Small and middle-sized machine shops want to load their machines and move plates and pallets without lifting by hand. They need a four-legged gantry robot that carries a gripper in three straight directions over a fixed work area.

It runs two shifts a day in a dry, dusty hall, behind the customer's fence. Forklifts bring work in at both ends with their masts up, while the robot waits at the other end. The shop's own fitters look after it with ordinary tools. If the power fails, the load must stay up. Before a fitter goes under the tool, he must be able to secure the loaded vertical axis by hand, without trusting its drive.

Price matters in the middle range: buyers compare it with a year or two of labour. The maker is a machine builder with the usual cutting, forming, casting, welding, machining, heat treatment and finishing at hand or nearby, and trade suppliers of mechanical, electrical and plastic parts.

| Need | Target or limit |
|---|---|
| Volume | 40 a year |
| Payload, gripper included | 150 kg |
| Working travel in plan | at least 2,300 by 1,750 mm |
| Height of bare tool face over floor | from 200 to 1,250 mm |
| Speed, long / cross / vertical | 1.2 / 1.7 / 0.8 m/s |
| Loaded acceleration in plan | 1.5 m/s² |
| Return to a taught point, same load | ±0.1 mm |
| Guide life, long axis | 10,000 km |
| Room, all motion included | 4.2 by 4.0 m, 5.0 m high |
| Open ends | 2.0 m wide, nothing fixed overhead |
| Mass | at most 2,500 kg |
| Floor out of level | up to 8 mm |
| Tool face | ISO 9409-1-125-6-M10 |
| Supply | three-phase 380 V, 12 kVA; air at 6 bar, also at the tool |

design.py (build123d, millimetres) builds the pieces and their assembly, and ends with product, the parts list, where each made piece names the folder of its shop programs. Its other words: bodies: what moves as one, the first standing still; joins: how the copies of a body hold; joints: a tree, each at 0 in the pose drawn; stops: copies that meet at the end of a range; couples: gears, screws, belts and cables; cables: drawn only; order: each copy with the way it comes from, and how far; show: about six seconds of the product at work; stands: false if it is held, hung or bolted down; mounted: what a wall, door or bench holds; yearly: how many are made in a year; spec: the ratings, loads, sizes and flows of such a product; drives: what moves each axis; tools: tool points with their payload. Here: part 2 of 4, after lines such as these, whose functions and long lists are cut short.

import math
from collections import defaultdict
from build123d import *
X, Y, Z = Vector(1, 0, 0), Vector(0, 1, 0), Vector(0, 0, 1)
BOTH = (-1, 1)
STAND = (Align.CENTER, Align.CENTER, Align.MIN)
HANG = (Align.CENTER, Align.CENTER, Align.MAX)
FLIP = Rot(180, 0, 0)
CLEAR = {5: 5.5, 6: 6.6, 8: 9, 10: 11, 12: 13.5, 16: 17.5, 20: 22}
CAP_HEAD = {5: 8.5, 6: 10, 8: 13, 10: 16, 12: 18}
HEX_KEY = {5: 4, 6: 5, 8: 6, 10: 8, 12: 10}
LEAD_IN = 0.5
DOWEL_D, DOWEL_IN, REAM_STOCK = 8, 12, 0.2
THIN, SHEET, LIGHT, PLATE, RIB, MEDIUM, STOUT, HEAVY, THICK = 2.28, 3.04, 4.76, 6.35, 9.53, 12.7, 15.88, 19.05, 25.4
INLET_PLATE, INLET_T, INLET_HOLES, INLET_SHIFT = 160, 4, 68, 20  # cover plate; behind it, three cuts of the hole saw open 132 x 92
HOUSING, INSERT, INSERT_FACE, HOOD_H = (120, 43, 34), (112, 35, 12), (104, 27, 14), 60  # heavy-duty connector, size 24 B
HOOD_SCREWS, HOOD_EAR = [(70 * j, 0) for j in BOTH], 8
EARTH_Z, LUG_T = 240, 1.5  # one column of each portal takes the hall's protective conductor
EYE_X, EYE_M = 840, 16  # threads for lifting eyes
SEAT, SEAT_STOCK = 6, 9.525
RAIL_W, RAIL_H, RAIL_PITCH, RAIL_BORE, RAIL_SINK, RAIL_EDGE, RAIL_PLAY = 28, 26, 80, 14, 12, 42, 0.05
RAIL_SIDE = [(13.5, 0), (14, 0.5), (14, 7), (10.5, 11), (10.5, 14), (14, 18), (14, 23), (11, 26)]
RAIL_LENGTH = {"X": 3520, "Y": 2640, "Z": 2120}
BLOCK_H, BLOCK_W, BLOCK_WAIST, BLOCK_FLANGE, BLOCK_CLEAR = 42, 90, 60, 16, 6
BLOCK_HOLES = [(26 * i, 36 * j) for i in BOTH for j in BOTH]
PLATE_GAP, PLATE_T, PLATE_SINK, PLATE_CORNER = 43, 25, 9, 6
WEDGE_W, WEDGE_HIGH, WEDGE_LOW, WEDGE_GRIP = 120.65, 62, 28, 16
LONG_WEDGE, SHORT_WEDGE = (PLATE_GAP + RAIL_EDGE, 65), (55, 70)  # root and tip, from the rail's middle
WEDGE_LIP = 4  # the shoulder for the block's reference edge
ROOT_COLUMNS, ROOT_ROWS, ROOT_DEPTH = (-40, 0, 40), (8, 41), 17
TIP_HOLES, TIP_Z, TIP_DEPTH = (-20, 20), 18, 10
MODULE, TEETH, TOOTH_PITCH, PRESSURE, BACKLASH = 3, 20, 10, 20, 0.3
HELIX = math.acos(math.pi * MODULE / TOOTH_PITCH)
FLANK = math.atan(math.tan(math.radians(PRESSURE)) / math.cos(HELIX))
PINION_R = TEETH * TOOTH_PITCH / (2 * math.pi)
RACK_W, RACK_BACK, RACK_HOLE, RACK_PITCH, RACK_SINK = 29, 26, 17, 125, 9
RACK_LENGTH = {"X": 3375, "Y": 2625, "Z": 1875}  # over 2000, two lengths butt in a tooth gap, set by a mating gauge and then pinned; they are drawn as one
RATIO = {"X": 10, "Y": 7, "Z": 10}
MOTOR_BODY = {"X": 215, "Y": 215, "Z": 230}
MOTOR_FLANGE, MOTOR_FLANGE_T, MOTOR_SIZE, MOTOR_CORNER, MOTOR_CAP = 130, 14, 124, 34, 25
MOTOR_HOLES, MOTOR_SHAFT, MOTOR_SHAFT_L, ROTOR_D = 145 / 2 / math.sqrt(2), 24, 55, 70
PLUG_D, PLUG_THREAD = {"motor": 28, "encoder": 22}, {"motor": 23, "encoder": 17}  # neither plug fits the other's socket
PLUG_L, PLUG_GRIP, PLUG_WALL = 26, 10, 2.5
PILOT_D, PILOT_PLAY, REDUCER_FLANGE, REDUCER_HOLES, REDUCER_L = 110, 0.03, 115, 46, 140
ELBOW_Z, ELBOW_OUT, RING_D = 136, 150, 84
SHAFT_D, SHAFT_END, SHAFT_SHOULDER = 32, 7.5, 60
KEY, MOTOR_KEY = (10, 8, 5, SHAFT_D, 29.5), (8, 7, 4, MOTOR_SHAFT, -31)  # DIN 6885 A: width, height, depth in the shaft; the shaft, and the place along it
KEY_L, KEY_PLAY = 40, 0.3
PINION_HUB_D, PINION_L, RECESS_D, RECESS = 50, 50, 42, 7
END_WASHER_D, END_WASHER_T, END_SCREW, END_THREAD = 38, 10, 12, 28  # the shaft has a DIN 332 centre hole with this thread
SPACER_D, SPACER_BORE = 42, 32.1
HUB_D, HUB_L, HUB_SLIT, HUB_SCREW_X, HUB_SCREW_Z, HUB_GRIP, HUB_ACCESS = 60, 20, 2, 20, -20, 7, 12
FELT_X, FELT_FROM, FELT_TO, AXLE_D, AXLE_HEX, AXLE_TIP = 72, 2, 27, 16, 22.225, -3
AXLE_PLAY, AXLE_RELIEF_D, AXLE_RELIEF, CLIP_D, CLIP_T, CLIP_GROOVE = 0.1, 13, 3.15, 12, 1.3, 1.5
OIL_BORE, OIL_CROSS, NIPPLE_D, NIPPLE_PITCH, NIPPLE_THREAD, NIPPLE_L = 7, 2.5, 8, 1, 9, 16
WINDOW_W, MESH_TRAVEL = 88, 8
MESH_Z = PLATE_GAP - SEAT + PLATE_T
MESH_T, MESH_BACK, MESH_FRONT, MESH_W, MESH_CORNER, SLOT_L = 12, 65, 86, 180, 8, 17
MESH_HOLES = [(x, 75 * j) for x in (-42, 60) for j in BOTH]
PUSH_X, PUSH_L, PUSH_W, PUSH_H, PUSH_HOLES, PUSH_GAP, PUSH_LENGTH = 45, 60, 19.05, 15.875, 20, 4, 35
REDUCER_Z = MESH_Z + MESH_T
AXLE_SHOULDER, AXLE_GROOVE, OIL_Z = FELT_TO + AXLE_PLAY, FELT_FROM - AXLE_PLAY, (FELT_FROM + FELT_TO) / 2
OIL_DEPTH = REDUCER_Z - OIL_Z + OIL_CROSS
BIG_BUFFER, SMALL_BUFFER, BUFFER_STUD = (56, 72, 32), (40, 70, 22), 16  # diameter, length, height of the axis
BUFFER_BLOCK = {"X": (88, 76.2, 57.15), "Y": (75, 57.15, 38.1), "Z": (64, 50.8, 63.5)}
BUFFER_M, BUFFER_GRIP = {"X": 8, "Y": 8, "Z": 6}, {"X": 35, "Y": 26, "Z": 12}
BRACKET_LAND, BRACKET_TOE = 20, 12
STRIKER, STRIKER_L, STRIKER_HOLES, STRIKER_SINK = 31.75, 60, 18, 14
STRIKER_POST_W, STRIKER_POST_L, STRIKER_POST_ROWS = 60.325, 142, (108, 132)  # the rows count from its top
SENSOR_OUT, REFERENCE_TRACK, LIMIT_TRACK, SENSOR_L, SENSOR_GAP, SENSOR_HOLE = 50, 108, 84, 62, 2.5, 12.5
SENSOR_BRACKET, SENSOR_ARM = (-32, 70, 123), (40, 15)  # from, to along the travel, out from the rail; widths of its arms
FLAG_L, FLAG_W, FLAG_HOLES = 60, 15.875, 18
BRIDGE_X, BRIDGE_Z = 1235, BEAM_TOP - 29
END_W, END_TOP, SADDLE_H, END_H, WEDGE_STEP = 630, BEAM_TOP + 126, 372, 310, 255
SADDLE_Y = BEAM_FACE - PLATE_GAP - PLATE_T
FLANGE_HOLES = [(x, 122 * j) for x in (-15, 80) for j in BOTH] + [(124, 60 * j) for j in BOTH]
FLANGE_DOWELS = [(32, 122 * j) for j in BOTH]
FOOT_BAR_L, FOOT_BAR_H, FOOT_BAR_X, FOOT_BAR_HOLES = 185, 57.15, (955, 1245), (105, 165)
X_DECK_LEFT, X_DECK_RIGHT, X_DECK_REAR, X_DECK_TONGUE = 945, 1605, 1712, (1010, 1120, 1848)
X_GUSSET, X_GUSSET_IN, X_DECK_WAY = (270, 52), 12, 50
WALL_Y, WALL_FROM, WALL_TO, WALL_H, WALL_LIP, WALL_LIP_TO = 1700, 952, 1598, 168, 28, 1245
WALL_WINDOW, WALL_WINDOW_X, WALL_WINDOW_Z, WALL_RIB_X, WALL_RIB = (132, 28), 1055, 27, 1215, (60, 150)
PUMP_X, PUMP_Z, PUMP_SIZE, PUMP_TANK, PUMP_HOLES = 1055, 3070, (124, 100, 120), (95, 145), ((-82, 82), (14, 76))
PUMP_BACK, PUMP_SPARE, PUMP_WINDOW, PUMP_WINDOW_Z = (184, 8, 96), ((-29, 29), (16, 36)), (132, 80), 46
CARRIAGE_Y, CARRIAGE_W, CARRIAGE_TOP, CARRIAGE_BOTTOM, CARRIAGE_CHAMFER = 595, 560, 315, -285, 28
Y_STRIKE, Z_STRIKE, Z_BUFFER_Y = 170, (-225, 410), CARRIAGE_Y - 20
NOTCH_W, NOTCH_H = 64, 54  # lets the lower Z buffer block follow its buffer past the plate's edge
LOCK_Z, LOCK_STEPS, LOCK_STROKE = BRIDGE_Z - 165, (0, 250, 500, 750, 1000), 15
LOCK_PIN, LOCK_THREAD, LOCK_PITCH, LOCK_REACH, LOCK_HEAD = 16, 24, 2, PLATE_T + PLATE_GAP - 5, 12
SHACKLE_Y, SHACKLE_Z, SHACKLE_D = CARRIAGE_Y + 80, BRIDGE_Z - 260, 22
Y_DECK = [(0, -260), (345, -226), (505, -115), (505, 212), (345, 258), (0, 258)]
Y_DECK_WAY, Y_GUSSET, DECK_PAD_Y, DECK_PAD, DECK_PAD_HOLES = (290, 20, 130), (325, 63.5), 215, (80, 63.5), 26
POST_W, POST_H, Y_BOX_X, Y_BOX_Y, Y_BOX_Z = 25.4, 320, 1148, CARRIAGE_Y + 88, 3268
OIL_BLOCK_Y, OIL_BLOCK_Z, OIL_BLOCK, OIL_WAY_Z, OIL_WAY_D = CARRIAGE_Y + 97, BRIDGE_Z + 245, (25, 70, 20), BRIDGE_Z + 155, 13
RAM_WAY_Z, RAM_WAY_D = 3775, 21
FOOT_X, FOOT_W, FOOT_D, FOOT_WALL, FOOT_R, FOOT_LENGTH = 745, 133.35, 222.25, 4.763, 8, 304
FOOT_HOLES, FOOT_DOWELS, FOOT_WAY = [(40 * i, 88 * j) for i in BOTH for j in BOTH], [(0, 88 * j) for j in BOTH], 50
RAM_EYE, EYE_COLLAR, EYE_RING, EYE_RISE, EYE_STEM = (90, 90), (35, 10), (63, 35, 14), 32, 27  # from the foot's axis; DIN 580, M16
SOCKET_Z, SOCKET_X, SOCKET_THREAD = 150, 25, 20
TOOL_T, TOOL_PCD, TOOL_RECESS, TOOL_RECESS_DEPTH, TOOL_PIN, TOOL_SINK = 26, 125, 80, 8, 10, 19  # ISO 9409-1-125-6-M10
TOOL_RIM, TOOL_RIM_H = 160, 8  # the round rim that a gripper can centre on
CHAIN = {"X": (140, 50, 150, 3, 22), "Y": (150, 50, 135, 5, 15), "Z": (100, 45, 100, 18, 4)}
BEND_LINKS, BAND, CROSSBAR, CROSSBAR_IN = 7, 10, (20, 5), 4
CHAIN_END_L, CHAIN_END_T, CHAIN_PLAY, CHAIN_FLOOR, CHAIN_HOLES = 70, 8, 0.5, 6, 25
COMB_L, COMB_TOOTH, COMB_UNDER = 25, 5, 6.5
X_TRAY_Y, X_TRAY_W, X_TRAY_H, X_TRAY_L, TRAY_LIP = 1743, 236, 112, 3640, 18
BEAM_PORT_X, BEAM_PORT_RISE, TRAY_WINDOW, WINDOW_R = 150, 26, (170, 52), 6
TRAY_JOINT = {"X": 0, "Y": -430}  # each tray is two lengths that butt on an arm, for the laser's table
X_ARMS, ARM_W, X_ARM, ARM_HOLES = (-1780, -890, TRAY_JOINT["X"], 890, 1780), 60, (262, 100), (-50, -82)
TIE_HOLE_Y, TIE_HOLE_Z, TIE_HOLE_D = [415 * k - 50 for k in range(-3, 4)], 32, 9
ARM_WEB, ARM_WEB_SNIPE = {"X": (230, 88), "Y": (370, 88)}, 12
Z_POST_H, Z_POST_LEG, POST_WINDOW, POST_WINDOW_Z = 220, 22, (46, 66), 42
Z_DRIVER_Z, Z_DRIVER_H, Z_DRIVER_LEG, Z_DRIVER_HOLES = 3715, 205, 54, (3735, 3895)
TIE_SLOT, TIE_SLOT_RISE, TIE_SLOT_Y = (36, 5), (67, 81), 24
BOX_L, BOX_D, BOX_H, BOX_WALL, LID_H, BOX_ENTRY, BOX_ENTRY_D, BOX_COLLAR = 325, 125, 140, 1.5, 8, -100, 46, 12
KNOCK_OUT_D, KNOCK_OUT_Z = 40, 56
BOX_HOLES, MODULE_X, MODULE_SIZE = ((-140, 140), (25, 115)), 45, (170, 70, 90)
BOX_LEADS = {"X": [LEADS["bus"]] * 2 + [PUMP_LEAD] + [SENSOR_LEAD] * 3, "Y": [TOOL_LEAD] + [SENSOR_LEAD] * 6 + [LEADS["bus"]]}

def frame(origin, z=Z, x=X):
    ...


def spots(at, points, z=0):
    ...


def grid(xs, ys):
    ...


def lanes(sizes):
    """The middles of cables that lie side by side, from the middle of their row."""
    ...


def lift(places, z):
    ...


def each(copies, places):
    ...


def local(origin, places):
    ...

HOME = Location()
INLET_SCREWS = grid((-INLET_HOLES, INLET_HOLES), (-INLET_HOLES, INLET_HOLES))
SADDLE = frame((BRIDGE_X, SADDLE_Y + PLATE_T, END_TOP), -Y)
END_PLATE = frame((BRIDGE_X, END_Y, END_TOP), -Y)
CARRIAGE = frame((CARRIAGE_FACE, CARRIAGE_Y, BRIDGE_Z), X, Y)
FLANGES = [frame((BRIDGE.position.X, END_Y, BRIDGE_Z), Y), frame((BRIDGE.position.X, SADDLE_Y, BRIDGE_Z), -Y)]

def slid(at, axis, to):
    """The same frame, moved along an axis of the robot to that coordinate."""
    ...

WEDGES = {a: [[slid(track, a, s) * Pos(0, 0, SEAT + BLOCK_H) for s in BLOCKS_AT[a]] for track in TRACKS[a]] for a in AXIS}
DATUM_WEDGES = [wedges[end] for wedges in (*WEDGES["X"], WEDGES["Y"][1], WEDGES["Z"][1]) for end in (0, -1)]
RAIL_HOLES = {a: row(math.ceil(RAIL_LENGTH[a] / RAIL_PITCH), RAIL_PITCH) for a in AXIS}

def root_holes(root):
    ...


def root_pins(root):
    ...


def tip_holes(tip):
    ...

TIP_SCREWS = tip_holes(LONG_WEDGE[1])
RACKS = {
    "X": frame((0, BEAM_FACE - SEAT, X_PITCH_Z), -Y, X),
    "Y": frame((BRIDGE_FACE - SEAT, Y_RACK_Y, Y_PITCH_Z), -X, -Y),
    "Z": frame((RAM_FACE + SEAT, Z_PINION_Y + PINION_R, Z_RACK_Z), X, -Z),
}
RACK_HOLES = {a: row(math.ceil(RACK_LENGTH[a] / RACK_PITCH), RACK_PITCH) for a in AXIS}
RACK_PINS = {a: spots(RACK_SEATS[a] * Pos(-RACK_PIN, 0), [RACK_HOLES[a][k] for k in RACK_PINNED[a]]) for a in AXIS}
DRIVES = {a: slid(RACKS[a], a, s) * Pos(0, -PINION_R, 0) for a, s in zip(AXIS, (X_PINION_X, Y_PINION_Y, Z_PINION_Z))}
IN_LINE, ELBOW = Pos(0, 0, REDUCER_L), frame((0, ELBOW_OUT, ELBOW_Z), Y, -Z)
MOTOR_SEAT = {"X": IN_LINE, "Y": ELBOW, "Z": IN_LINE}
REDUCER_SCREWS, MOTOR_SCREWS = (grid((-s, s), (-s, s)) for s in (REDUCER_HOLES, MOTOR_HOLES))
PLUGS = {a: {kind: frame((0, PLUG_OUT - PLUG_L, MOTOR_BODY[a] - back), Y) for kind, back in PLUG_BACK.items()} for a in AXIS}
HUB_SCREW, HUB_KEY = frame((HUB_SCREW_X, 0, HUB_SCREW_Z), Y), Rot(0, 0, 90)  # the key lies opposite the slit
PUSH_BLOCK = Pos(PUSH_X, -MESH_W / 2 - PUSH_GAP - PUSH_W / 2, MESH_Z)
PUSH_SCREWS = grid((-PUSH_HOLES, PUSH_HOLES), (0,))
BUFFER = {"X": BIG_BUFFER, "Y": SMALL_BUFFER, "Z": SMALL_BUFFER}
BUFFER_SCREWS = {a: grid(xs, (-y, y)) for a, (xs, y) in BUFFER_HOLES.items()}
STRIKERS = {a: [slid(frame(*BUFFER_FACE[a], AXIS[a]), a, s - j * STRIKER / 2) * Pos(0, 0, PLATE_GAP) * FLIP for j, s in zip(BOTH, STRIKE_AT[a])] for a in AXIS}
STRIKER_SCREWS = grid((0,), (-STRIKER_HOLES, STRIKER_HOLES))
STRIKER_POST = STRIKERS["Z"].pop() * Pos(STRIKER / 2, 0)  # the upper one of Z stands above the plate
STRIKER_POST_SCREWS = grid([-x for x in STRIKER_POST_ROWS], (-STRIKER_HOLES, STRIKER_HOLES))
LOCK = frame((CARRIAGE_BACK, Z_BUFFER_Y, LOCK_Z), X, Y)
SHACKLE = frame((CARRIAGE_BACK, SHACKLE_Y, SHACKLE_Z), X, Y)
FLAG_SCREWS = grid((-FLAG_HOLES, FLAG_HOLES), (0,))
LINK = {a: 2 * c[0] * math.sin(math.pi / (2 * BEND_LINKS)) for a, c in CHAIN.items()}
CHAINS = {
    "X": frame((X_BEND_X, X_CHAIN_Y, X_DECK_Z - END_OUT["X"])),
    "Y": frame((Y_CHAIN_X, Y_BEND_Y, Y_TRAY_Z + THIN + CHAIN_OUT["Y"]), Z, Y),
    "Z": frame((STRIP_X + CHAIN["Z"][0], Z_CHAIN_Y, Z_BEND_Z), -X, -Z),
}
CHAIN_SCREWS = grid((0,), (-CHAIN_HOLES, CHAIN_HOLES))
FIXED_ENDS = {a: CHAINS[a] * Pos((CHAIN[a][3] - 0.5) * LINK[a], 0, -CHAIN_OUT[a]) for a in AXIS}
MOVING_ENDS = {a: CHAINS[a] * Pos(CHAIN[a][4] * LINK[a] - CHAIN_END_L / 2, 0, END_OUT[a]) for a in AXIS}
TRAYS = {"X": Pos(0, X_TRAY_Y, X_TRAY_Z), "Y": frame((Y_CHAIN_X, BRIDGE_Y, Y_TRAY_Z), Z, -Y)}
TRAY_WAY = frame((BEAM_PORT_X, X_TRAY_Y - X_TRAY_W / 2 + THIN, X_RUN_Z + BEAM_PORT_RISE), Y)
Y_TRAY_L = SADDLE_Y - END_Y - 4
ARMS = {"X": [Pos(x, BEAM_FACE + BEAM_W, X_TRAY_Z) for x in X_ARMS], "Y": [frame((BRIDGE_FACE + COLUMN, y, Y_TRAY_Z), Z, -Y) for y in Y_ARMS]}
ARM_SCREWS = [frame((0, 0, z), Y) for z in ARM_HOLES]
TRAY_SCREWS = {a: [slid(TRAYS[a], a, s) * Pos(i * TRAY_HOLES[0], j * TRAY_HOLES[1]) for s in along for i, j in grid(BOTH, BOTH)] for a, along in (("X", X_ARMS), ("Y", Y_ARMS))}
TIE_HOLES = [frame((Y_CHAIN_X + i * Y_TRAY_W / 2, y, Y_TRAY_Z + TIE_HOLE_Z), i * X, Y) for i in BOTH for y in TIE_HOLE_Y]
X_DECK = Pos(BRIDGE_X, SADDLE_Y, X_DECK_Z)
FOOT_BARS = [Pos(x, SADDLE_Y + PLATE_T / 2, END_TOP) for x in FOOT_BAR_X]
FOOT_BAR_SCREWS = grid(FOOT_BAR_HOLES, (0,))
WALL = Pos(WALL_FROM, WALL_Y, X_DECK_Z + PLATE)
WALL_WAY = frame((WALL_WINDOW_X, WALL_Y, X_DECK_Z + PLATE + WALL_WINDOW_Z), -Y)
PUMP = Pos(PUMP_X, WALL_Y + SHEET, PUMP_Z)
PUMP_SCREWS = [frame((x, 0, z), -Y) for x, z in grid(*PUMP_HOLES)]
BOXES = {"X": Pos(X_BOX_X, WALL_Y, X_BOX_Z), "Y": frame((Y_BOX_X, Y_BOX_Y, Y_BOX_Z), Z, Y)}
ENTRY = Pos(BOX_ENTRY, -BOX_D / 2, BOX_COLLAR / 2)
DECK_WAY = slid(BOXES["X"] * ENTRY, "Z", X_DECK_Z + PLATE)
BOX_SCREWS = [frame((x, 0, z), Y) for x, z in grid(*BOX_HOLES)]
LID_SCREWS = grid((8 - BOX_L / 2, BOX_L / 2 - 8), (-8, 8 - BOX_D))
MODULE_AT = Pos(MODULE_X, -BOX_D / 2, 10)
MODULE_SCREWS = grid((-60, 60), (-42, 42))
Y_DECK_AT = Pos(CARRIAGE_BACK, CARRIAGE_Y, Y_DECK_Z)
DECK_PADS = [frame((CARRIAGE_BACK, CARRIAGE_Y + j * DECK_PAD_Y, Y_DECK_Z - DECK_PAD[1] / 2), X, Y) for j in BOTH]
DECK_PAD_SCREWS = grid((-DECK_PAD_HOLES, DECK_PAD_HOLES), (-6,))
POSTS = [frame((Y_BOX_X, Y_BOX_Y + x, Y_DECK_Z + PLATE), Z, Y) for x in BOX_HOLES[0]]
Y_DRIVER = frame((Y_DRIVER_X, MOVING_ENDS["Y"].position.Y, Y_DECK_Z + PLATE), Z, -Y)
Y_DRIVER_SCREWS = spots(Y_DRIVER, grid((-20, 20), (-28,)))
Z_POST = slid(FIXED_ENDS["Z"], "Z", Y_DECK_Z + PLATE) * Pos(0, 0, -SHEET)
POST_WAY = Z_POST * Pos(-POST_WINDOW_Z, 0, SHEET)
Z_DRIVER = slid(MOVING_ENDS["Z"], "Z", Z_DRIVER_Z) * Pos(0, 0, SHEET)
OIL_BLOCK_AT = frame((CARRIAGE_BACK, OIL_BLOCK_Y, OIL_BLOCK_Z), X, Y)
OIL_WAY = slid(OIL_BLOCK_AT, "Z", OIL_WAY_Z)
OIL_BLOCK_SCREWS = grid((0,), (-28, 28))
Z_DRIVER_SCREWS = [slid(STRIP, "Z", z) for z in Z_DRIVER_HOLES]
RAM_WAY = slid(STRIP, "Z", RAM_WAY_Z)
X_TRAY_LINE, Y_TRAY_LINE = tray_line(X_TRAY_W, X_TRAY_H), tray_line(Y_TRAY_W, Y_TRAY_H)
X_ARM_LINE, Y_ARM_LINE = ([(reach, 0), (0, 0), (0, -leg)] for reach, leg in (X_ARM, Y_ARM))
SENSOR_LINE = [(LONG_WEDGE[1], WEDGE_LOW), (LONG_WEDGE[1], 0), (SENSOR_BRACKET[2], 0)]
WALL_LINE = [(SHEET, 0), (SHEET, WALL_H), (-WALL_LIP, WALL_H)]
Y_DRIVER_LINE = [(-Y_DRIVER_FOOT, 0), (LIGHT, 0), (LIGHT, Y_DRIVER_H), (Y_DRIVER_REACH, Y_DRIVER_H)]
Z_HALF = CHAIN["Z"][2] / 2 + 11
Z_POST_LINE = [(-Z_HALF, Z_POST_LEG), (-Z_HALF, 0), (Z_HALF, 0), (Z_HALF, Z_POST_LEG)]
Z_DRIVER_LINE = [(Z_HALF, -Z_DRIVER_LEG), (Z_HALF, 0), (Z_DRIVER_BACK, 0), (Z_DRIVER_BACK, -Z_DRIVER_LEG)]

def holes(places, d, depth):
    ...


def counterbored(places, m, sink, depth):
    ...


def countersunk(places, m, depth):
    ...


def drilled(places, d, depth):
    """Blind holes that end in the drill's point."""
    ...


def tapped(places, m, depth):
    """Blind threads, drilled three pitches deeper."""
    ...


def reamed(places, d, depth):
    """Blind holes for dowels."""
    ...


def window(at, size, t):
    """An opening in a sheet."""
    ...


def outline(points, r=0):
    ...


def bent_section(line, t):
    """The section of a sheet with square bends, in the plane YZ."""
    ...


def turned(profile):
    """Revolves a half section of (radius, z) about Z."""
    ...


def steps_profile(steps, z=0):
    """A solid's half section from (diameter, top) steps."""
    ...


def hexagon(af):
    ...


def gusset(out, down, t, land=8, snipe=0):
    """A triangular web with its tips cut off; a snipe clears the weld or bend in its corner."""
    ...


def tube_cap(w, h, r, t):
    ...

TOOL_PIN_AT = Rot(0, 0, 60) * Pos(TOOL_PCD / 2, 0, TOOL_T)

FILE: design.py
def make_tool_flange():
    """The face for the gripper, ISO 9409-1-125-6-M10, lies at z = TOOL_T"""
    with BuildPart() as flange:
        add(tube_cap(FOOT_W, FOOT_D, FOOT_R, TOOL_T - TOOL_RIM_H))
        Cylinder(TOOL_RIM / 2, TOOL_T, align=STAND)
        with Locations((0, 0, TOOL_T)):
            CounterBoreHole(FOOT_WAY / 2, TOOL_RECESS / 2, TOOL_RECESS_DEPTH)
            with PolarLocations(TOOL_PCD / 2, 6, 30):
                Hole(5)
        top = flange.faces().sort_by(Axis.Z)[-1]
        chamfer(top.outer_wire().edges() + top.inner_wires().sort_by(SortBy.LENGTH)[-1].edges(), LEAD_IN)
        holes([TOOL_PIN_AT], TOOL_PIN, TOOL_T)
        counterbored(spots(HOME, FOOT_HOLES, TOOL_T), 10, TOOL_SINK, TOOL_T)
        holes(spots(HOME, FOOT_DOWELS, TOOL_T), 8, TOOL_T)
    return flange.part


# ================================================================ Wedges and plates

def wedge(root, tip):
    """Reaches from a plate over the rail, and holds a guide block, which its lip lines up."""
    lip = [(-root, -WEDGE_LIP), (-BLOCK_W / 2, -WEDGE_LIP), (-BLOCK_W / 2, 0)]
    with BuildPart() as body:
        extrude(Plane.YZ * outline([*lip, (tip, 0), (tip, WEDGE_LOW), (-root, WEDGE_HIGH)]), WEDGE_W / 2, both=True)
        counterbored(spots(HOME, BLOCK_HOLES, WEDGE_HIGH), 10, WEDGE_HIGH - WEDGE_GRIP, WEDGE_HIGH)
        tapped(root_holes(root), 8, ROOT_DEPTH)
        reamed(root_pins(root), DOWEL_D, DOWEL_IN + 1)
        tapped(tip_holes(tip), 5, TIP_DEPTH)
    return body.part


def make_long_wedge():
    return wedge(*LONG_WEDGE)


def make_short_wedge():
    return wedge(*SHORT_WEDGE)


def wedge_pins(origin, wedges, root):
    return local(origin, each([at for at in wedges if at in DATUM_WEDGES], root_pins(root)))


def wedge_seats(origin, wedges, root):
    counterbored(local(origin, lift(each(wedges, root_holes(root)), PLATE_T)), 8, PLATE_SINK, PLATE_T)
    holes(wedge_pins(origin, wedges, root), DOWEL_D, PLATE_T)


def drive_seat(origin, a):
    """The window for the pinions, and threads for mesh plate, push block and strikers."""
    drive = origin.inverse() * DRIVES[a]
    with BuildSketch(mode=Mode.PRIVATE) as slot:
        SlotCenterToCenter(FELT_X, WINDOW_W)
    extrude(drive * Pos(FELT_X / 2, 0, MESH_Z) * slot.sketch, -PLATE_T, mode=Mode.SUBTRACT)
    holes(spots(drive, MESH_HOLES, MESH_Z), 10, PLATE_T)
    holes(spots(drive * PUSH_BLOCK, PUSH_SCREWS), 6, PLATE_T)
    holes(local(origin, each(STRIKERS[a], spots(HOME, STRIKER_SCREWS))), 8, PLATE_T)


def end_blank(origin, height, flange):
    with BuildPart() as plate:
        with BuildSketch():
            RectangleRounded(END_W, height, PLATE_CORNER, align=(Align.CENTER, Align.MAX))
        extrude(amount=PLATE_T)
        holes(local(origin, spots(flange, FLANGE_HOLES)), 12, PLATE_T)
        holes(local(origin, spots(flange, FLANGE_DOWELS)), 10, PLATE_T)
    return plate.part


def make_end_plate():
    with BuildPart() as plate:
        add(end_blank(END_PLATE, END_H, FLANGES[0]))
        wedge_seats(END_PLATE, WEDGES["X"][0], SHORT_WEDGE[0])
    return plate.part


def make_saddle_plate():
    with BuildPart() as plate:
        add(end_blank(SADDLE, SADDLE_H, FLANGES[1]))
        wedge_seats(SADDLE, WEDGES["X"][1], LONG_WEDGE[0])
        drive_seat(SADDLE, "X")
        tapped(local(SADDLE, each(FOOT_BARS, spots(HOME, FOOT_BAR_SCREWS))), 8, 20)
    return plate.part


def make_carriage_plate():
    with BuildPart() as plate:
        with BuildSketch() as blank:
            with Locations((0, (CARRIAGE_TOP + CARRIAGE_BOTTOM) / 2)):
                Rectangle(CARRIAGE_W, CARRIAGE_TOP - CARRIAGE_BOTTOM)
            chamfer(blank.vertices(), CARRIAGE_CHAMFER)
            with Locations((Z_BUFFER_Y - CARRIAGE_Y, CARRIAGE_BOTTOM)):
                RectangleRounded(NOTCH_W, 2 * NOTCH_H, PLATE_CORNER, mode=Mode.SUBTRACT)
        extrude(amount=PLATE_T)
        for a in "YZ":
            wedge_seats(CARRIAGE, sum(WEDGES[a], []), LONG_WEDGE[0])
            drive_seat(CARRIAGE, a)
        holes(local(CARRIAGE, spots(STRIKER_POST, STRIKER_POST_SCREWS)), 8, PLATE_T)
        holes(local(CARRIAGE, [LOCK]), LOCK_THREAD, PLATE_T)
        holes(local(CARRIAGE, [SHACKLE]), SHACKLE_D, PLATE_T)
        holes(local(CARRIAGE, each(DECK_PADS, spots(HOME, DECK_PAD_SCREWS))), 10, PLATE_T)
        holes(local(CARRIAGE, spots(OIL_BLOCK_AT, OIL_BLOCK_SCREWS)), 6, PLATE_T)
        holes(local(CARRIAGE, [OIL_WAY]), OIL_WAY_D, PLATE_T)
    return plate.part


# ================================================================ Made parts of the drives

def make_mesh_plate():
    """Centres the reducer, and slides on its slots to set the mesh."""
    with BuildPart() as plate:
        with BuildSketch():
            with Locations(((MESH_FRONT - MESH_BACK) / 2, 0)):
                RectangleRounded(MESH_FRONT + MESH_BACK, MESH_W, MESH_CORNER)
            Circle(PILOT_D / 2, mode=Mode.SUBTRACT)
            with Locations(*MESH_HOLES):
                SlotOverall(SLOT_L, CLEAR[10], rotation=90, mode=Mode.SUBTRACT)
        extrude(amount=MESH_T)
        chamfer(plate.faces().sort_by(Axis.Z)[-1].inner_wires().sort_by(SortBy.LENGTH)[-1].edges(), LEAD_IN)
        countersunk(spots(FLIP, REDUCER_SCREWS), 8, MESH_T)
        holes([Pos(FELT_X, 0, MESH_T)], AXLE_D, MESH_T)
    return plate.part


def make_push_block():
    with BuildPart() as block:
        Box(PUSH_L, PUSH_W, PUSH_H, align=STAND)
        holes(spots(HOME, PUSH_SCREWS, PUSH_H), CLEAR[6], PUSH_H)
        holes([frame((0, -PUSH_W / 2, PUSH_H / 2), -Y)], 8, PUSH_W)
    return block.part


def make_pinion_spacer():
    with BuildPart() as spacer:
        Cylinder(SPACER_D / 2, SHAFT_SHOULDER - PINION_L, align=STAND)
        Hole(SPACER_BORE / 2)
        chamfer(spacer.edges().filter_by(GeomType.CIRCLE), LEAD_IN)
    return spacer.part


def make_end_washer():
    with BuildPart() as washer:
        Cylinder(END_WASHER_D / 2, END_WASHER_T, align=STAND)
        chamfer(washer.edges().filter_by(GeomType.CIRCLE), LEAD_IN)
        countersunk([Pos(0, 0, END_WASHER_T)], END_SCREW, END_WASHER_T)
    return washer.part


def make_felt_axle():
    """Screws into the mesh plate, and leads the oil into the felt."""
    r, groove = AXLE_D / 2, AXLE_GROOVE - CLIP_GROOVE
    with BuildPart() as axle:
        turned([(0, AXLE_TIP), (r - LEAD_IN, AXLE_TIP), (r, AXLE_TIP + LEAD_IN), (r, groove), (CLIP_D / 2, groove), (CLIP_D / 2, AXLE_GROOVE), (r, AXLE_GROOVE), (r, MESH_Z),
                (AXLE_RELIEF_D / 2, MESH_Z), (AXLE_RELIEF_D / 2, MESH_Z + AXLE_RELIEF), (r, MESH_Z + AXLE_RELIEF), (r, REDUCER_Z - 1), (r - 1, REDUCER_Z), (0, REDUCER_Z)])
        extrude(Pos(0, 0, AXLE_SHOULDER) * hexagon(AXLE_HEX), MESH_Z - AXLE_SHOULDER)
        drilled([Pos(0, 0, REDUCER_Z)], OIL_BORE, OIL_DEPTH)
        holes([Pos(0, 0, REDUCER_Z)], NIPPLE_D, NIPPLE_THREAD)
        holes([frame((0, r, OIL_Z), Y)], OIL_CROSS, AXLE_D)
    return axle.part


# ================================================================ Stops and switches

def make_buffer_block(a):
    length, width, height = BUFFER_BLOCK[a]
    top = [(-BRACKET_LAND, height), (-length, BRACKET_TOE)] if a == "Z" else [(-length, height)]
    with BuildPart() as block:
        extrude(Plane.XZ * outline([(0, 0), (0, height), *top, (-length, 0)]), width / 2, both=True)
        counterbored(spots(HOME, BUFFER_SCREWS[a], height), BUFFER_M[a], height - BUFFER_GRIP[a], height)
        tapped([frame((0, 0, BUFFER[a][2]), X, Y)], 10, BUFFER_STUD + 3)
    return block.part


def make_striker():
    with BuildPart() as striker:
        Box(STRIKER, STRIKER_L, STRIKER, align=STAND)
        counterbored(spots(HOME, STRIKER_SCREWS, STRIKER), 8, STRIKER_SINK, STRIKER)
    return striker.part


def make_striker_post():
    """Meets the upper Z buffer, at x = 0, while the tool flange is still 110 over the floor."""
    with BuildPart() as post:
        Box(STRIKER_POST_L, STRIKER_POST_W, STRIKER, align=(Align.MAX, Align.CENTER, Align.MIN))
        counterbored(spots(HOME, STRIKER_POST_SCREWS, STRIKER), 8, STRIKER_SINK, STRIKER)
    return post.part


def make_flag():
    with BuildPart() as flag:
        Box(FLAG_L, FLAG_W, PLATE, align=STAND)
        countersunk(spots(HOME, FLAG_SCREWS, PLATE), 5, PLATE)
    return flag.part


def make_right_sensor_bracket():
    start, end, out = SENSOR_BRACKET
    with BuildPart() as bracket:
        extrude(Pos(start, 0, 0) * bent_section(SENSOR_LINE, SHEET), end - start, dir=X)
        with BuildSketch():
            with Locations((end - SENSOR_ARM[0], LONG_WEDGE[1] + SENSOR_ARM[1])):
                RectangleRounded(end - start, out, 4, align=(Align.MAX, Align.MIN))
        extrude(amount=SHEET, mode=Mode.SUBTRACT)
        holes(TIP_SCREWS, CLEAR[5], SHEET)
        holes(spots(HOME, grid((SENSOR_OUT,), (REFERENCE_TRACK, LIMIT_TRACK))), SENSOR_HOLE, SHEET)
    return bracket.part


def make_left_sensor_bracket():
    with BuildPart() as bracket:
        add(make_right_sensor_bracket())
        mirror(about=Plane.YZ, mode=Mode.REPLACE)
    return bracket.part


# ================================================================ Trays, decks and chain drivers

def make_tray(a, feed):
    """One of a tray's two lengths; the feed length holds the chain's fixed end."""
    line, length = {"X": (X_TRAY_LINE, X_TRAY_L), "Y": (Y_TRAY_LINE, Y_TRAY_L)}[a]
    joint = local(TRAYS[a], [slid(TRAYS[a], a, TRAY_JOINT[a])])[0].position.X
    with BuildPart() as trough:
        extrude(bent_section(line, THIN), length / 2, both=True)
        holes(local(TRAYS[a], TRAY_SCREWS[a] + spots(FIXED_ENDS[a], CHAIN_SCREWS)), CLEAR[6], THIN)
        if a == "X":
            window(TRAYS[a].inverse() * TRAY_WAY, TRAY_WINDOW, THIN)  # the beam's socket reaches in
        else:
            holes(local(TRAYS[a], TIE_HOLES), TIE_HOLE_D, THIN)
        split(bisect_by=Plane.YZ.offset(joint), keep=Keep.BOTTOM if feed else Keep.TOP)
    return trough.part


def make_tray_arm(a):
    with BuildPart() as arm:
        extrude(bent_section({"X": X_ARM_LINE, "Y": Y_ARM_LINE}[a], PLATE), ARM_W / 2, both=True)
        holes(ARM_SCREWS, CLEAR[8], PLATE)
        holes(local(ARMS[a][0], TRAY_SCREWS[a][:4]), 6, PLATE)
    return arm.part


def make_arm_web(a):
    return gusset(*ARM_WEB[a], LIGHT, snipe=ARM_WEB_SNIPE)


def make_foot_bar():
    with BuildPart() as bar:
        Box(FOOT_BAR_L, HEAVY, FOOT_BAR_H, align=(Align.MIN, Align.CENTER, Align.MIN))
        holes(spots(HOME, FOOT_BAR_SCREWS, FOOT_BAR_H), CLEAR[8], FOOT_BAR_H)
    return bar.part

def make_x_deck():
    first, last, rear = X_DECK_TONGUE
    corners = [(X_DECK_LEFT, SADDLE_Y - 6), (X_DECK_RIGHT, SADDLE_Y - 6), (X_DECK_RIGHT, X_DECK_REAR), (last, X_DECK_REAR), (last, rear), (first, rear), (first, X_DECK_REAR), (X_DECK_LEFT, X_DECK_REAR)]
    with BuildPart() as deck:
        extrude(outline([(x - BRIDGE_X, y - SADDLE_Y) for x, y in corners], PLATE_CORNER), PLATE)
        holes(local(X_DECK, each(FOOT_BARS, spots(HOME, FOOT_BAR_SCREWS, FOOT_BAR_H))), CLEAR[8], PLATE)
        holes(local(X_DECK, spots(MOVING_ENDS["X"], CHAIN_SCREWS)), CLEAR[6], PLATE)
        holes(local(X_DECK, [DECK_WAY]), X_DECK_WAY, PLATE)
    return deck.part


def make_x_gusset():
    return gusset(*X_GUSSET, PLATE)


def make_pump_wall():
    with BuildPart() as wall:
        extrude(bent_section(WALL_LINE, SHEET), WALL_TO - WALL_FROM, dir=X)
        with Locations((WALL_LIP_TO - WALL_FROM, 0, WALL_H - 4 * SHEET)):  # the lip ends at the junction box
            Box(WALL_TO - WALL_LIP_TO, 4 * WALL_LIP, WALL_H, align=(Align.MIN, Align.CENTER, Align.MIN), mode=Mode.SUBTRACT)
        window(WALL.inverse() * WALL_WAY, WALL_WINDOW, SHEET)
        window(WALL.inverse() * slid(WALL_WAY, "Z", PUMP_Z + PUMP_WINDOW_Z), PUMP_WINDOW, SHEET)
        holes(local(WALL, each([PUMP], PUMP_SCREWS) + each([BOXES["X"]], BOX_SCREWS)), CLEAR[6], SHEET)
    return wall.part


def make_wall_rib():
    return gusset(*WALL_RIB, PLATE, 12)


def make_y_deck():
    x, y, d = Y_DECK_WAY
    with BuildPart() as deck:
        extrude(outline(Y_DECK, PLATE_CORNER), PLATE)
        holes([Pos(x, y, PLATE)], d, PLATE)
        holes(local(Y_DECK_AT, Y_DRIVER_SCREWS), 6, PLATE)
    return deck.part


def make_y_gusset():
    return gusset(*Y_GUSSET, PLATE)


def make_deck_pad():
    with BuildPart() as pad:
        Box(*DECK_PAD, RIB, align=STAND)
        holes(spots(HOME, DECK_PAD_SCREWS, RIB), CLEAR[10], RIB)
    return pad.part


def make_box_post():
    with BuildPart() as post:
        Box(POST_W, RIB, POST_H, align=(Align.CENTER, Align.MIN, Align.MIN))
        holes(local(POSTS[0], each([BOXES["Y"]], BOX_SCREWS[:2])), CLEAR[6], RIB)
    return post.part


def make_y_chain_driver():
    with BuildPart() as driver:
        extrude(bent_section(Y_DRIVER_LINE, LIGHT), CHAIN_END_L / 2, both=True)
        holes(local(Y_DRIVER, Y_DRIVER_SCREWS + spots(MOVING_ENDS["Y"], CHAIN_SCREWS)), CLEAR[6], LIGHT)
    return driver.part


def make_z_chain_post():
    with BuildPart() as post:
        extrude(bent_section(Z_POST_LINE, SHEET), Z_POST_H, dir=-X)
        window(Z_POST.inverse() * POST_WAY, POST_WINDOW, SHEET)
        holes(local(Z_POST, spots(FIXED_ENDS["Z"], CHAIN_SCREWS)), CLEAR[6], SHEET)
    return post.part


def make_z_chain_driver():
    cut = [(-Z_DRIVER_H, -15), (-Z_DRIVER_H, -Z_DRIVER_LEG), (45 - Z_DRIVER_H, -Z_DRIVER_LEG)]
    with BuildPart() as driver:
        extrude(bent_section(Z_DRIVER_LINE, SHEET), Z_DRIVER_H, dir=-X)
        extrude(Plane.XZ * outline(cut), Z_HALF, dir=Y, mode=Mode.SUBTRACT)
        holes(local(Z_DRIVER, spots(MOVING_ENDS["Z"], CHAIN_SCREWS) + lift(Z_DRIVER_SCREWS, PLATE)), CLEAR[6], SHEET)
        holes(local(Z_DRIVER, lift([RAM_WAY], PLATE)), RAM_WAY_D, SHEET)
        with BuildSketch():  # for the cables' ties
            with Locations(*grid([-rise for rise in TIE_SLOT_RISE], (-TIE_SLOT_Y, TIE_SLOT_Y))):
                SlotOverall(*TIE_SLOT, rotation=90)
        extrude(amount=-SHEET, mode=Mode.SUBTRACT)
    return driver.part


# ================================================================ Bought guides and drives

def rail_section(play=0):
    side = [(y + play, z + play * (z == RAIL_H)) for y, z in RAIL_SIDE]
    return Plane.YZ * outline(side + [(-y, z) for y, z in side[::-1]])


def make_rail(a):
    with BuildPart() as rail:
        extrude(rail_section(), RAIL_LENGTH[a] / 2, both=True)
        with Locations(*spots(HOME, RAIL_HOLES[a], RAIL_H)):
            CounterBoreHole(CLEAR[8] / 2, RAIL_BORE / 2, RAIL_SINK)
    return rail.part


def make_guide_block(size):
    body, length = size
    with BuildPart() as block:
        with Locations((0, 0, BLOCK_CLEAR)):
            Box(length, BLOCK_WAIST, BLOCK_H - BLOCK_CLEAR - 2, align=STAND)
        with Locations((0, 0, BLOCK_H)):
            Box(body, BLOCK_W, BLOCK_FLANGE, align=HANG)
        chamfer(block.edges().filter_by(Axis.X).group_by(Axis.Z)[-1], LEAD_IN)
        with Locations(frame((length / 2, 0, BLOCK_H - 9), X, Y)):  # grease nipple
            Cylinder(3, 9, align=STAND)
        extrude(rail_section(RAIL_PLAY), length, both=True, mode=Mode.SUBTRACT)
        holes(spots(HOME, BLOCK_HOLES, BLOCK_H), 10, BLOCK_FLANGE)
    return block.part


def make_rack(a):
    length, slope = RACK_LENGTH[a], math.tan(FLANK)
    gap, count = (TOOTH_PITCH + BACKLASH) / 4, round(length / TOOTH_PITCH / 2) + 2
    notch = [(-gap - MODULE * slope, -MODULE), (-gap + 1.25 * MODULE * slope, 1.25 * MODULE), (gap - 1.25 * MODULE * slope, 1.25 * MODULE), (gap + MODULE * slope, -MODULE)]
    teeth = [(x + k * TOOTH_PITCH - RACK_W / 2 * math.tan(HELIX), y) for k in range(-count, count + 1) for x, y in notch]
    with BuildPart() as rack:
        extrude(outline(teeth + [(teeth[-1][0], RACK_BACK), (teeth[0][0], RACK_BACK)]), RACK_W / math.cos(HELIX), dir=(math.sin(HELIX), 0, math.cos(HELIX)))
        Box(length, 4 * RACK_W, 4 * RACK_W, mode=Mode.INTERSECT)
        counterbored(spots(Pos(0, RACK_HOLE), RACK_HOLES[a], RACK_W), 8, RACK_SINK, RACK_W)
        holes(local(RACKS[a], lift(RACK_PINS[a], SEAT + RACK_W)), DOWEL_D, RACK_W)
    return rack.part


def helical_wheel(start, end):
    """Involute teeth; one points along +y at the middle of the rack's width."""
    base, tip, root = PINION_R * math.cos(FLANK), PINION_R + MODULE, PINION_R - 1.25 * MODULE
    involute = lambda r: math.tan(math.acos(base / r)) - math.acos(base / r)
    half = lambda r: (TOOTH_PITCH - BACKLASH) / 4 / PINION_R + involute(PINION_R) - involute(max(r, base))
    twist = math.tan(HELIX) / PINION_R
    radii = [root, base, (base + PINION_R) / 2, PINION_R, (PINION_R + tip) / 2, tip]
    with BuildSketch(mode=Mode.PRIVATE) as wheel:
        with BuildLine():
            flanks = []
            for k in range(TEETH):
                middle = math.pi / 2 + 2 * math.pi * k / TEETH + twist * (RACK_W / 2 - start)
                flanks += [[(r * math.cos(middle + j * half(r)), r * math.sin(middle + j * half(r))) for r in radii[::-j]] for j in BOTH]
            for flank, following in zip(flanks, flanks[1:] + flanks[:1]):
                Spline(*flank)
                Line(flank[-1], following[0])
        make_face()
    return Solid.extrude_linear_with_rotation(Pos(0, 0, start) * wheel.face(), (0, 0, start), (0, 0, end - start), -math.degrees(twist * (end - start)))


def keyway(key, at, length):
    """In a hub, toward +y."""
    width, height, sunk, shaft, _ = key
    with Locations(at):
        Box(width, shaft / 2 + height - sunk + KEY_PLAY, length, align=(Align.CENTER, Align.MIN, Align.MIN), mode=Mode.SUBTRACT)


def make_pinion():
    with BuildPart() as pinion:
        add(helical_wheel(0, RACK_W))
        with Locations((0, 0, RACK_W)):
            Cylinder(PINION_HUB_D / 2, PINION_L - RACK_W, align=STAND)
        with Locations(FLIP):
            CounterBoreHole(SHAFT_D / 2, RECESS_D / 2, RECESS, PINION_L)
        keyway(KEY, HOME, PINION_L)
    return pinion.part


def make_felt_pinion():
    with BuildPart() as pinion:
        add(helical_wheel(FELT_FROM, FELT_TO))
        Hole((AXLE_D + AXLE_PLAY) / 2, RACK_W)
    return pinion.part


def make_key(size):
    width, height, sunk, shaft, z = size
    with BuildPart() as key:
        with BuildSketch(Plane.XZ.offset(sunk - shaft / 2)):
            with Locations((0, z)):
                SlotOverall(KEY_L, width, rotation=90)
        extrude(amount=-height)
    return key.part


def square(size, t, corner, z=0):
    with BuildSketch(mode=Mode.PRIVATE) as shape:
        RectangleRounded(size, size, corner)
    return Solid.extrude(Pos(0, 0, z) * shape.face(), Z * t)


def make_reducer(a):
    """Housing with ring gear: output flange at z = 0, motor flange in line or at a right angle."""
    with BuildPart() as housing:
        turned(steps_profile([(PILOT_D - PILOT_PLAY, 0), (112, 100)], -10))
        add(square(REDUCER_FLANGE, 22, 10))
        if MOTOR_SEAT[a] is ELBOW:
            add(square(REDUCER_FLANGE, 114, 20, ELBOW_Z - 57))
        with Locations(MOTOR_SEAT[a]):
            add(square(MOTOR_FLANGE, 40, 10, -40))
            Cylinder(32, 96, align=HANG)
        revolve(Plane.XZ * outline(steps_profile([(60, 35), (RING_D, 75)], -10)), Axis.Z, mode=Mode.SUBTRACT)
        if MOTOR_SEAT[a] is ELBOW:
            holes([Pos(0, 0, ELBOW_Z - 20)], 60, 45)
        holes([MOTOR_SEAT[a]], 45, ELBOW_OUT - 15 if MOTOR_SEAT[a] is ELBOW else 66)
        holes([MOTOR_SEAT[a]], HUB_D + 4, HUB_L + 14)
        holes([MOTOR_SEAT[a]], PILOT_D, 7)
        holes([MOTOR_SEAT[a] * HUB_SCREW * Pos(0, 0, MOTOR_FLANGE / 2)], HUB_ACCESS, MOTOR_FLANGE / 2)
        holes(spots(FLIP, REDUCER_SCREWS) + spots(MOTOR_SEAT[a], MOTOR_SCREWS), 8, 18)
    return housing.part


def make_reducer_output(a):
    """Shaft, carrier and three planets, in the reducer's frame."""
    sun = RING_D / (RATIO[a] - 1)
    with BuildPart() as output:
        turned(steps_profile([(SHAFT_D, SHAFT_SHOULDER - REDUCER_Z), (SPACER_D, -10), (59.9, 35.1), (RING_D - 2, 45)], SHAFT_END - REDUCER_Z))
        with Locations((0, 0, 45)):
            with PolarLocations((RING_D + sun) / 4, 3):
                Cylinder((RING_D - sun) / 4 - 0.5, 25, align=STAND)
            if MOTOR_SEAT[a] is ELBOW:
                Cylinder(sun / 2 - 1, ELBOW_Z - 45, align=STAND)
        if MOTOR_SEAT[a] is ELBOW:
            with Locations((0, 0, ELBOW_Z)):
                Cylinder(20, 30)
        with Locations((0, 0, -REDUCER_Z)):
            add(make_key(KEY), mode=Mode.SUBTRACT)
        holes([Pos(0, 0, SHAFT_END - REDUCER_Z) * FLIP], END_SCREW, END_THREAD)
    return output.part


def make_reducer_input(a):
    """Keyed clamp hub and sun, in the motor's frame."""
    tip, sun = (21 - ELBOW_OUT, 30) if MOTOR_SEAT[a] is ELBOW else (46 - REDUCER_L, RING_D / (RATIO[a] - 1))
    with BuildPart() as hub:
        turned(steps_profile([(sun, -68), (44.9, HUB_SCREW_Z - HUB_L / 2), (HUB_D, HUB_SCREW_Z + HUB_L / 2)], tip))
        Hole(MOTOR_SHAFT / 2, MOTOR_SHAFT_L + 2)
        keyway(MOTOR_KEY, HUB_KEY * Pos(0, 0, -MOTOR_SHAFT_L), MOTOR_SHAFT_L)
        Box(HUB_D, HUB_SLIT, MOTOR_SHAFT_L, align=(Align.MIN, Align.CENTER, Align.MAX), mode=Mode.SUBTRACT)
        counterbored(lift([HUB_SCREW], HUB_D / 2), 6, HUB_D / 2 - HUB_GRIP, HUB_D / 2)
        holes([HUB_SCREW], 6, HUB_D / 2)
    return hub.part


def rotor_steps(a, play):
    """Front bearing, magnets, the brake's disc, rear bearing and encoder disc."""
    body = MOTOR_BODY[a]
    core = [(ROTOR_D + 10 * play, body - 80 + play), (35 + play, body - 55 - play), (95 + 10 * play, body - 45 + play)]
    return [(35 + play, 25 - play), *core, (25 + play, body + 6 - play), (50 + 10 * play, body + 12 + play)]


def make_motor(a):
    body = MOTOR_BODY[a]
    with BuildPart() as motor:
        with BuildSketch() as section:
            Rectangle(MOTOR_SIZE, MOTOR_SIZE)
            chamfer(section.vertices(), MOTOR_CORNER)
        extrude(amount=body)
        add(square(MOTOR_FLANGE, MOTOR_FLANGE_T, 10))
        turned(steps_profile([(PILOT_D - PILOT_PLAY, 0), (90, body + MOTOR_CAP)], -6))
        for kind, at in PLUGS[a].items():  # sockets, each with its key
            r = PLUG_THREAD[kind] / 2
            with Locations(at):
                Box(PLUG_D[kind], PLUG_D[kind], 8, align=HANG)
                Cylinder(r, PLUG_GRIP, align=STAND)
                Cylinder(r - PLUG_WALL, PLUG_GRIP, align=STAND, mode=Mode.SUBTRACT)
                with Locations((r - PLUG_WALL - 0.5, 0)):
                    Box(2, 2, PLUG_GRIP, align=STAND)
        revolve(Plane.XZ * outline(steps_profile(rotor_steps(a, 0.1), -6)), Axis.Z, mode=Mode.SUBTRACT)
        holes(spots(HOME, MOTOR_SCREWS), CLEAR[8], MOTOR_FLANGE_T)
    return motor.part


def make_rotor(a):
    with BuildPart() as rotor:
        turned(steps_profile([(MOTOR_SHAFT, -6), *rotor_steps(a, 0)], -MOTOR_SHAFT_L))
        with Locations(HUB_KEY):
            add(make_key(MOTOR_KEY), mode=Mode.SUBTRACT)
    return rotor.part


def make_plug(kind):
    """A coupling nut round an insert with a keyway."""
    r = PLUG_THREAD[kind] / 2 - PLUG_WALL
    with BuildPart() as plug:
        turned(steps_profile([(PLUG_D[kind], PLUG_L - 8), (PLUG_D[kind] - 8, PLUG_L)]))
        holes([HOME], PLUG_THREAD[kind], PLUG_GRIP + 1)
        Cylinder(r - 0.2, PLUG_GRIP + 1, align=STAND)
        with Locations((r - 0.5, 0)):
            Box(2.4, 2.4, PLUG_GRIP + 1, align=STAND, mode=Mode.SUBTRACT)
    return plug.part


def make_lock_body():
    """The plunger's threaded sleeve; its head bears at z = 0. Its spring and its catch aren't drawn"""
    with BuildPart() as body:
        Cylinder(LOCK_THREAD / 2, LOCK_REACH, align=HANG)
        extrude(hexagon(30), LOCK_HEAD)
        holes([Pos(0, 0, -LOCK_REACH)], LOCK_PIN + 0.1, LOCK_REACH - LOCK_STROKE)
        holes([HOME], 8.1, LOCK_REACH)
    return body.part


def make_lock_pin():
    """Drawn back; its shoulder ends the stroke at one end, and its knob at the other."""
    knob = LOCK_HEAD + LOCK_STROKE
    with BuildPart() as pin:
        turned(steps_profile([(LOCK_PIN, -LOCK_STROKE), (8, knob), (22, knob + 12), (33, knob + 22)], -LOCK_REACH))
        chamfer(pin.edges().group_by(Axis.Z)[0] + pin.edges().group_by(Axis.Z)[-1], 1.5)
    return pin.part


def make_ram_eye():
    """Takes the chain that holds the ram between the pin's heights."""
    outer, inner, t = EYE_RING
    with BuildPart() as eye:
        Cylinder(EYE_M / 2, EYE_STEM, align=HANG)
        Cylinder(EYE_COLLAR[0] / 2, EYE_COLLAR[1], align=STAND)
        with Locations(frame((0, 0, EYE_RISE), Y, X)):
            Cylinder(outer / 2, t)
            Cylinder(inner / 2, t, mode=Mode.SUBTRACT)
    return eye.part


def make_buffer(size):
    """Cellular polyurethane with two waists, on an M10 stud."""
    r, length = size[0] / 2, size[1]
    swell = [(0.9, 0), (1, 0.08), (1, 0.2), (0.82, 0.3), (1, 0.42), (1, 0.56), (0.82, 0.67), (1, 0.78), (1, 0.92), (0.85, 1)]
    with BuildPart() as buffer:
        turned([(0, 0), *((r * u, length * v) for u, v in swell), (0, length)])
        Cylinder(5, BUFFER_STUD, align=HANG)
    return buffer.part


def make_sensor():
    with BuildPart() as sensor:
        Cylinder(6, SENSOR_L, align=STAND)
    return sensor.part


# ================================================================ Bought chains, boxes and fittings

def make_chain(a):
    r, h, w, fixed, moving = CHAIN[a]
    turns = [math.pi * k / BEND_LINKS for k in range(1, BEND_LINKS)]
    pins = [(Vector(k * LINK[a], -r), -Y) for k in range(fixed, -1, -1)]
    pins += [(out * r, out) for out in (Vector(-math.sin(t), -math.cos(t)) for t in turns)]
    pins += [(Vector(k * LINK[a], r), Y) for k in range(moving + 1)]
    inner = []
    for k, (pin, out) in enumerate(pins):
        along = out.cross(Z) * 3
        inner += [pin - out * (h / 2) - along, pin - out * (h / 2 - 9), pin - out * (h / 2) + along] if 0 < k < len(pins) - 1 else [pin - out * (h / 2)]
    links = [Location((p + q) / 2, math.degrees(math.atan2((q - p).Y, (q - p).X))) for (p, _), (q, _) in zip(pins, pins[1:])]
    rise = h / 2 - CROSSBAR_IN - CROSSBAR[1] / 2
    with BuildPart() as chain:
        band = outline([pin + out * (h / 2) for pin, out in pins] + inner[::-1])
        for j in BOTH:
            extrude(Plane.XZ.offset(j * (w - BAND) / 2) * band, BAND / 2, both=True)
        with BuildSketch(Plane.XZ):
            with Locations(*each(links[1:], [Pos(0, j * rise) for j in BOTH])):
                Rectangle(*CROSSBAR)
            with Locations(links[0] * Pos(0, (h - CHAIN_FLOOR) / 2)):
                Rectangle(LINK[a], CHAIN_FLOOR)
        extrude(amount=w / 2 - BAND, both=True)
        with Locations((fixed * LINK[a], 0, -r - COMB_UNDER)):  # the comb that the cables are tied to
            Box(COMB_TOOTH, w - 2 * BAND, h / 2 - COMB_UNDER, align=(Align.MIN, Align.CENTER, Align.MAX))
            with GridLocations(1, 2 * COMB_TOOTH, 1, (w - 2 * BAND) // (2 * COMB_TOOTH)):
                Box(COMB_L, COMB_TOOTH, COMB_TOOTH, align=(Align.MIN, Align.CENTER, Align.MAX))
        holes(local(CHAINS[a], spots(FIXED_ENDS[a], CHAIN_SCREWS)), CLEAR[6], CHAIN_FLOOR)
    return chain.part


def make_chain_end(a):
    """The moving end bracket, with the comb that the cables are tied to; its cheeks lie outside the last link. Its pivots aren't drawn"""
    _, h, w, _, _ = CHAIN[a]
    with BuildPart() as end:
        Box(CHAIN_END_L, w + 2 * CHAIN_PLAY + 6, h + CHAIN_END_T, align=HANG)
        with Locations((0, 0, -CHAIN_END_T)):
            Box(CHAIN_END_L, w + 2 * CHAIN_PLAY, h, align=HANG, mode=Mode.SUBTRACT)
        with Locations((CHAIN_END_L / 2, 0, -CHAIN_END_T)):
            with GridLocations(1, 2 * COMB_TOOTH, 1, (w - 2 * BAND) // (2 * COMB_TOOTH)):
                Box(COMB_L, COMB_TOOTH, COMB_TOOTH, align=(Align.MIN, Align.CENTER, Align.MIN))
        holes(spots(HOME, CHAIN_SCREWS), 6, CHAIN_END_T)
    return end.part


def make_junction_box():
    """Its back is at y = 0; cables come in through the collar in its floor."""
    with BuildPart() as box:
        with BuildSketch():
            RectangleRounded(BOX_L, BOX_D, 6, align=(Align.CENTER, Align.MAX))
        extrude(amount=BOX_H)
        offset(amount=-BOX_WALL, openings=box.faces().sort_by(Axis.Z)[-1])
        with Locations(*spots(HOME, LID_SCREWS, BOX_H)):
            Box(14, 14, 16, align=HANG)
        with Locations(*BOX_SCREWS):
            Cylinder(7, 14, align=HANG)
        with Locations(*spots(MODULE_AT, MODULE_SCREWS)):
            Cylinder(6, MODULE_AT.position.Z, align=HANG)
        with Locations(ENTRY):
            Cylinder(BOX_ENTRY_D / 2 + 4, BOX_COLLAR, align=HANG)
            Hole(BOX_ENTRY_D / 2, BOX_COLLAR)
        holes([frame((i * BOX_L / 2, -BOX_D / 2, KNOCK_OUT_Z), i * X, Y) for i in BOTH], KNOCK_OUT_D, BOX_WALL / 2)
        holes(BOX_SCREWS, 6, 12)
        holes(spots(HOME, LID_SCREWS, BOX_H), 5, 12)
        holes(spots(MODULE_AT, MODULE_SCREWS), 5, 9)
    return box.part


def make_box_lid():
    with BuildPart() as lid:
        with BuildSketch():
            RectangleRounded(BOX_L, BOX_D, 6, align=(Align.CENTER, Align.MAX))
        extrude(amount=LID_H)
        chamfer(lid.edges().group_by(Axis.Z)[-1], 2)
        with Locations(*spots(HOME, grid((-110, 20), (-30,)), LID_H)):  # blanked glands
            Cylinder(18, 10, align=STAND)
            Cylinder(13, 24, align=STAND)
        holes(spots(HOME, LID_SCREWS, LID_H), CLEAR[5], LID_H)
    return lid.part


def make_io_module():
    """Bus coupler, input and output slices and terminals on their mounting plate"""
    length, depth, height = MODULE_SIZE
    with BuildPart() as module:
        Box(length, depth + 26, 3, align=STAND)
        Box(length, depth, height, align=STAND)
        with Locations((20, 0, height)):
            with GridLocations(12, 1, 10, 1):
                Box(1.5, depth, 16, mode=Mode.SUBTRACT)
        holes(spots(HOME, MODULE_SCREWS), CLEAR[5], 3)
    return module.part


def make_oil_pump():
    w, d, h = PUMP_SIZE
    with BuildPart() as pump:
        Box(w, d, h, align=(Align.CENTER, Align.MIN, Align.MIN))
        with Locations((0, d / 2 + 4, h)):
            Cylinder(PUMP_TANK[0] / 2, PUMP_TANK[1], align=STAND)
        fillet(pump.edges().group_by(Axis.Z)[-1], 14)
        with Locations((-w / 2 + 18, d / 2 - 16, h)):  # timer
            Box(76, 56, 80, align=STAND)
        Box(*PUMP_BACK, align=(Align.CENTER, Align.MIN, Align.MIN))
        with Locations((w / 2 - 7, d / 2 + 4, h)):  # level switch
            Cylinder(3, 24, align=STAND)
        with Locations((-w / 2, d / 2 + 4)):  # foot, with the pressure gauge
            Box(50, 44, 6, align=(Align.MAX, Align.CENTER, Align.MIN))
            with Locations(frame((0, 0, 42), -X, Y)):
                Cylinder(25, 26, align=STAND)
        holes(PUMP_SCREWS, 6, PUMP_BACK[1])
        holes([frame((x, 0, z), -Y) for x, z in grid(*PUMP_SPARE)], 5, PUMP_BACK[1])
    return pump.part


def make_oil_distributor():
    with BuildPart() as block:
        Box(*OIL_BLOCK, align=STAND)
        holes(spots(HOME, OIL_BLOCK_SCREWS, OIL_BLOCK[2]), CLEAR[6], OIL_BLOCK[2])
    return block.part


def make_oil_fitting():
    with BuildPart() as fitting:
        extrude(hexagon(10), NIPPLE_L)
        Cylinder(NIPPLE_D / 2, 6, align=HANG)
        Hole(1.25)
    return fitting.part


def make_grommet(d, wall, blind=False):
    """Snaps into a hole in a wall; a blind one closes it."""
    with BuildPart() as grommet:
        turned(steps_profile([(d + 3, -wall), (d, 0), (d + 7, 3)], -wall - 2))
        holes([Pos(0, 0, -wall - 2)], d - 3.5, wall + (2 if blind else 5))
    return grommet.part


def make_entry_seal(a):
    """Closes a box's collar; each cable is pushed through its membrane."""
    with BuildPart() as seal:
        add(make_grommet(BOX_ENTRY_D, BOX_COLLAR, blind=True))
        for d, lane in zip(BOX_LEADS[a], lanes(BOX_LEADS[a])):
            holes([Pos(0, lane)], d, 3)
    return seal.part


def make_edge_guard(size, wall):
    """Lines a window in a sheet."""
    with BuildPart() as guard:
        for more, low, high, mode in ((3, -wall - 2, -wall, Mode.ADD), (0, -wall, 0, Mode.ADD), (7, 0, 3, Mode.ADD), (-3.5, -wall - 2, 3, Mode.SUBTRACT)):
            with BuildSketch(Plane.XY.offset(low)):
                RectangleRounded(size[0] + more, size[1] + more, WINDOW_R + more / 2)
            extrude(amount=high - low, mode=mode)
    return guard.part


def make_earth_lug():
    with BuildPart() as lug:
        with BuildSketch():
            with Locations((5, 0)):
                SlotOverall(22, 12)
        extrude(amount=LUG_T)
        with Locations(frame((12, 0, 3.6), X, Y)):
            Cylinder(3.5, 14, align=STAND)
        holes([frame((26, 0, 3.6), X, Y)], 4.5, 10)
        holes([HOME], 6.4, LUG_T)
    return lug.part


def insert_face(play):
    """The mating outline of the modules' frame; one cut corner keys it."""
    with BuildSketch(mode=Mode.PRIVATE) as shape:
        Rectangle(INSERT_FACE[0] + 2 * play, INSERT_FACE[1] + 2 * play)
        chamfer(shape.vertices().sort_by_distance((INSERT_FACE[0], INSERT_FACE[1], 0))[0], 6)
    return shape.sketch


def make_inlet_socket():
    """Size 24 B with screw locking; each lead ends in a module that clips into its frame"""
    with BuildPart() as socket:
        add(square(INLET_PLATE, INLET_T, 8))
        Box(*HOUSING, align=STAND)
        Box(*INSERT, align=HANG)
        with Locations(*HOOD_SCREWS):
            Box(22, 16, HOUSING[2], align=STAND)
        extrude(Pos(0, 0, HOUSING[2]) * insert_face(0.3), -INSERT_FACE[2] - 1, mode=Mode.SUBTRACT)
        holes(spots(HOME, HOOD_SCREWS, HOUSING[2]), 6, 14)
        holes(spots(HOME, INLET_SCREWS), CLEAR[6], INLET_T)
    return socket.part


def make_chain_plug():
    """The split hood in which the chain's cables end; each is laid in, or changed, with its module and its plug on"""
    with BuildPart() as hood:
        Box(*HOUSING[:2], HOOD_H, align=STAND)
        chamfer(hood.edges().group_by(Axis.Z)[-1], 6)
        with Locations(*HOOD_SCREWS):
            Box(22, 16, HOOD_EAR, align=STAND)
        extrude(insert_face(0), -INSERT_FACE[2])
        holes(spots(HOME, HOOD_SCREWS), CLEAR[6], HOOD_EAR)
    return hood.part


def make_tool_socket(bore):
    """A bulkhead socket with an M20 x 1.5 thread"""
    with BuildPart() as socket:
        turned(steps_profile([(SOCKET_THREAD, 0), (23, 26)], -10))
        extrude(hexagon(27), 7)
        holes([Pos(0, 0, 26)], bore, 16)
    return socket.part


# ================================================================ Standard parts

def make_cap_screw(m, length):
    with BuildPart() as screw:
        turned(steps_profile([(m, 0), (CAP_HEAD[m], m)], -length))
        extrude(Pos(0, 0, m) * hexagon(HEX_KEY[m]), -m / 2, mode=Mode.SUBTRACT)
    return screw.part
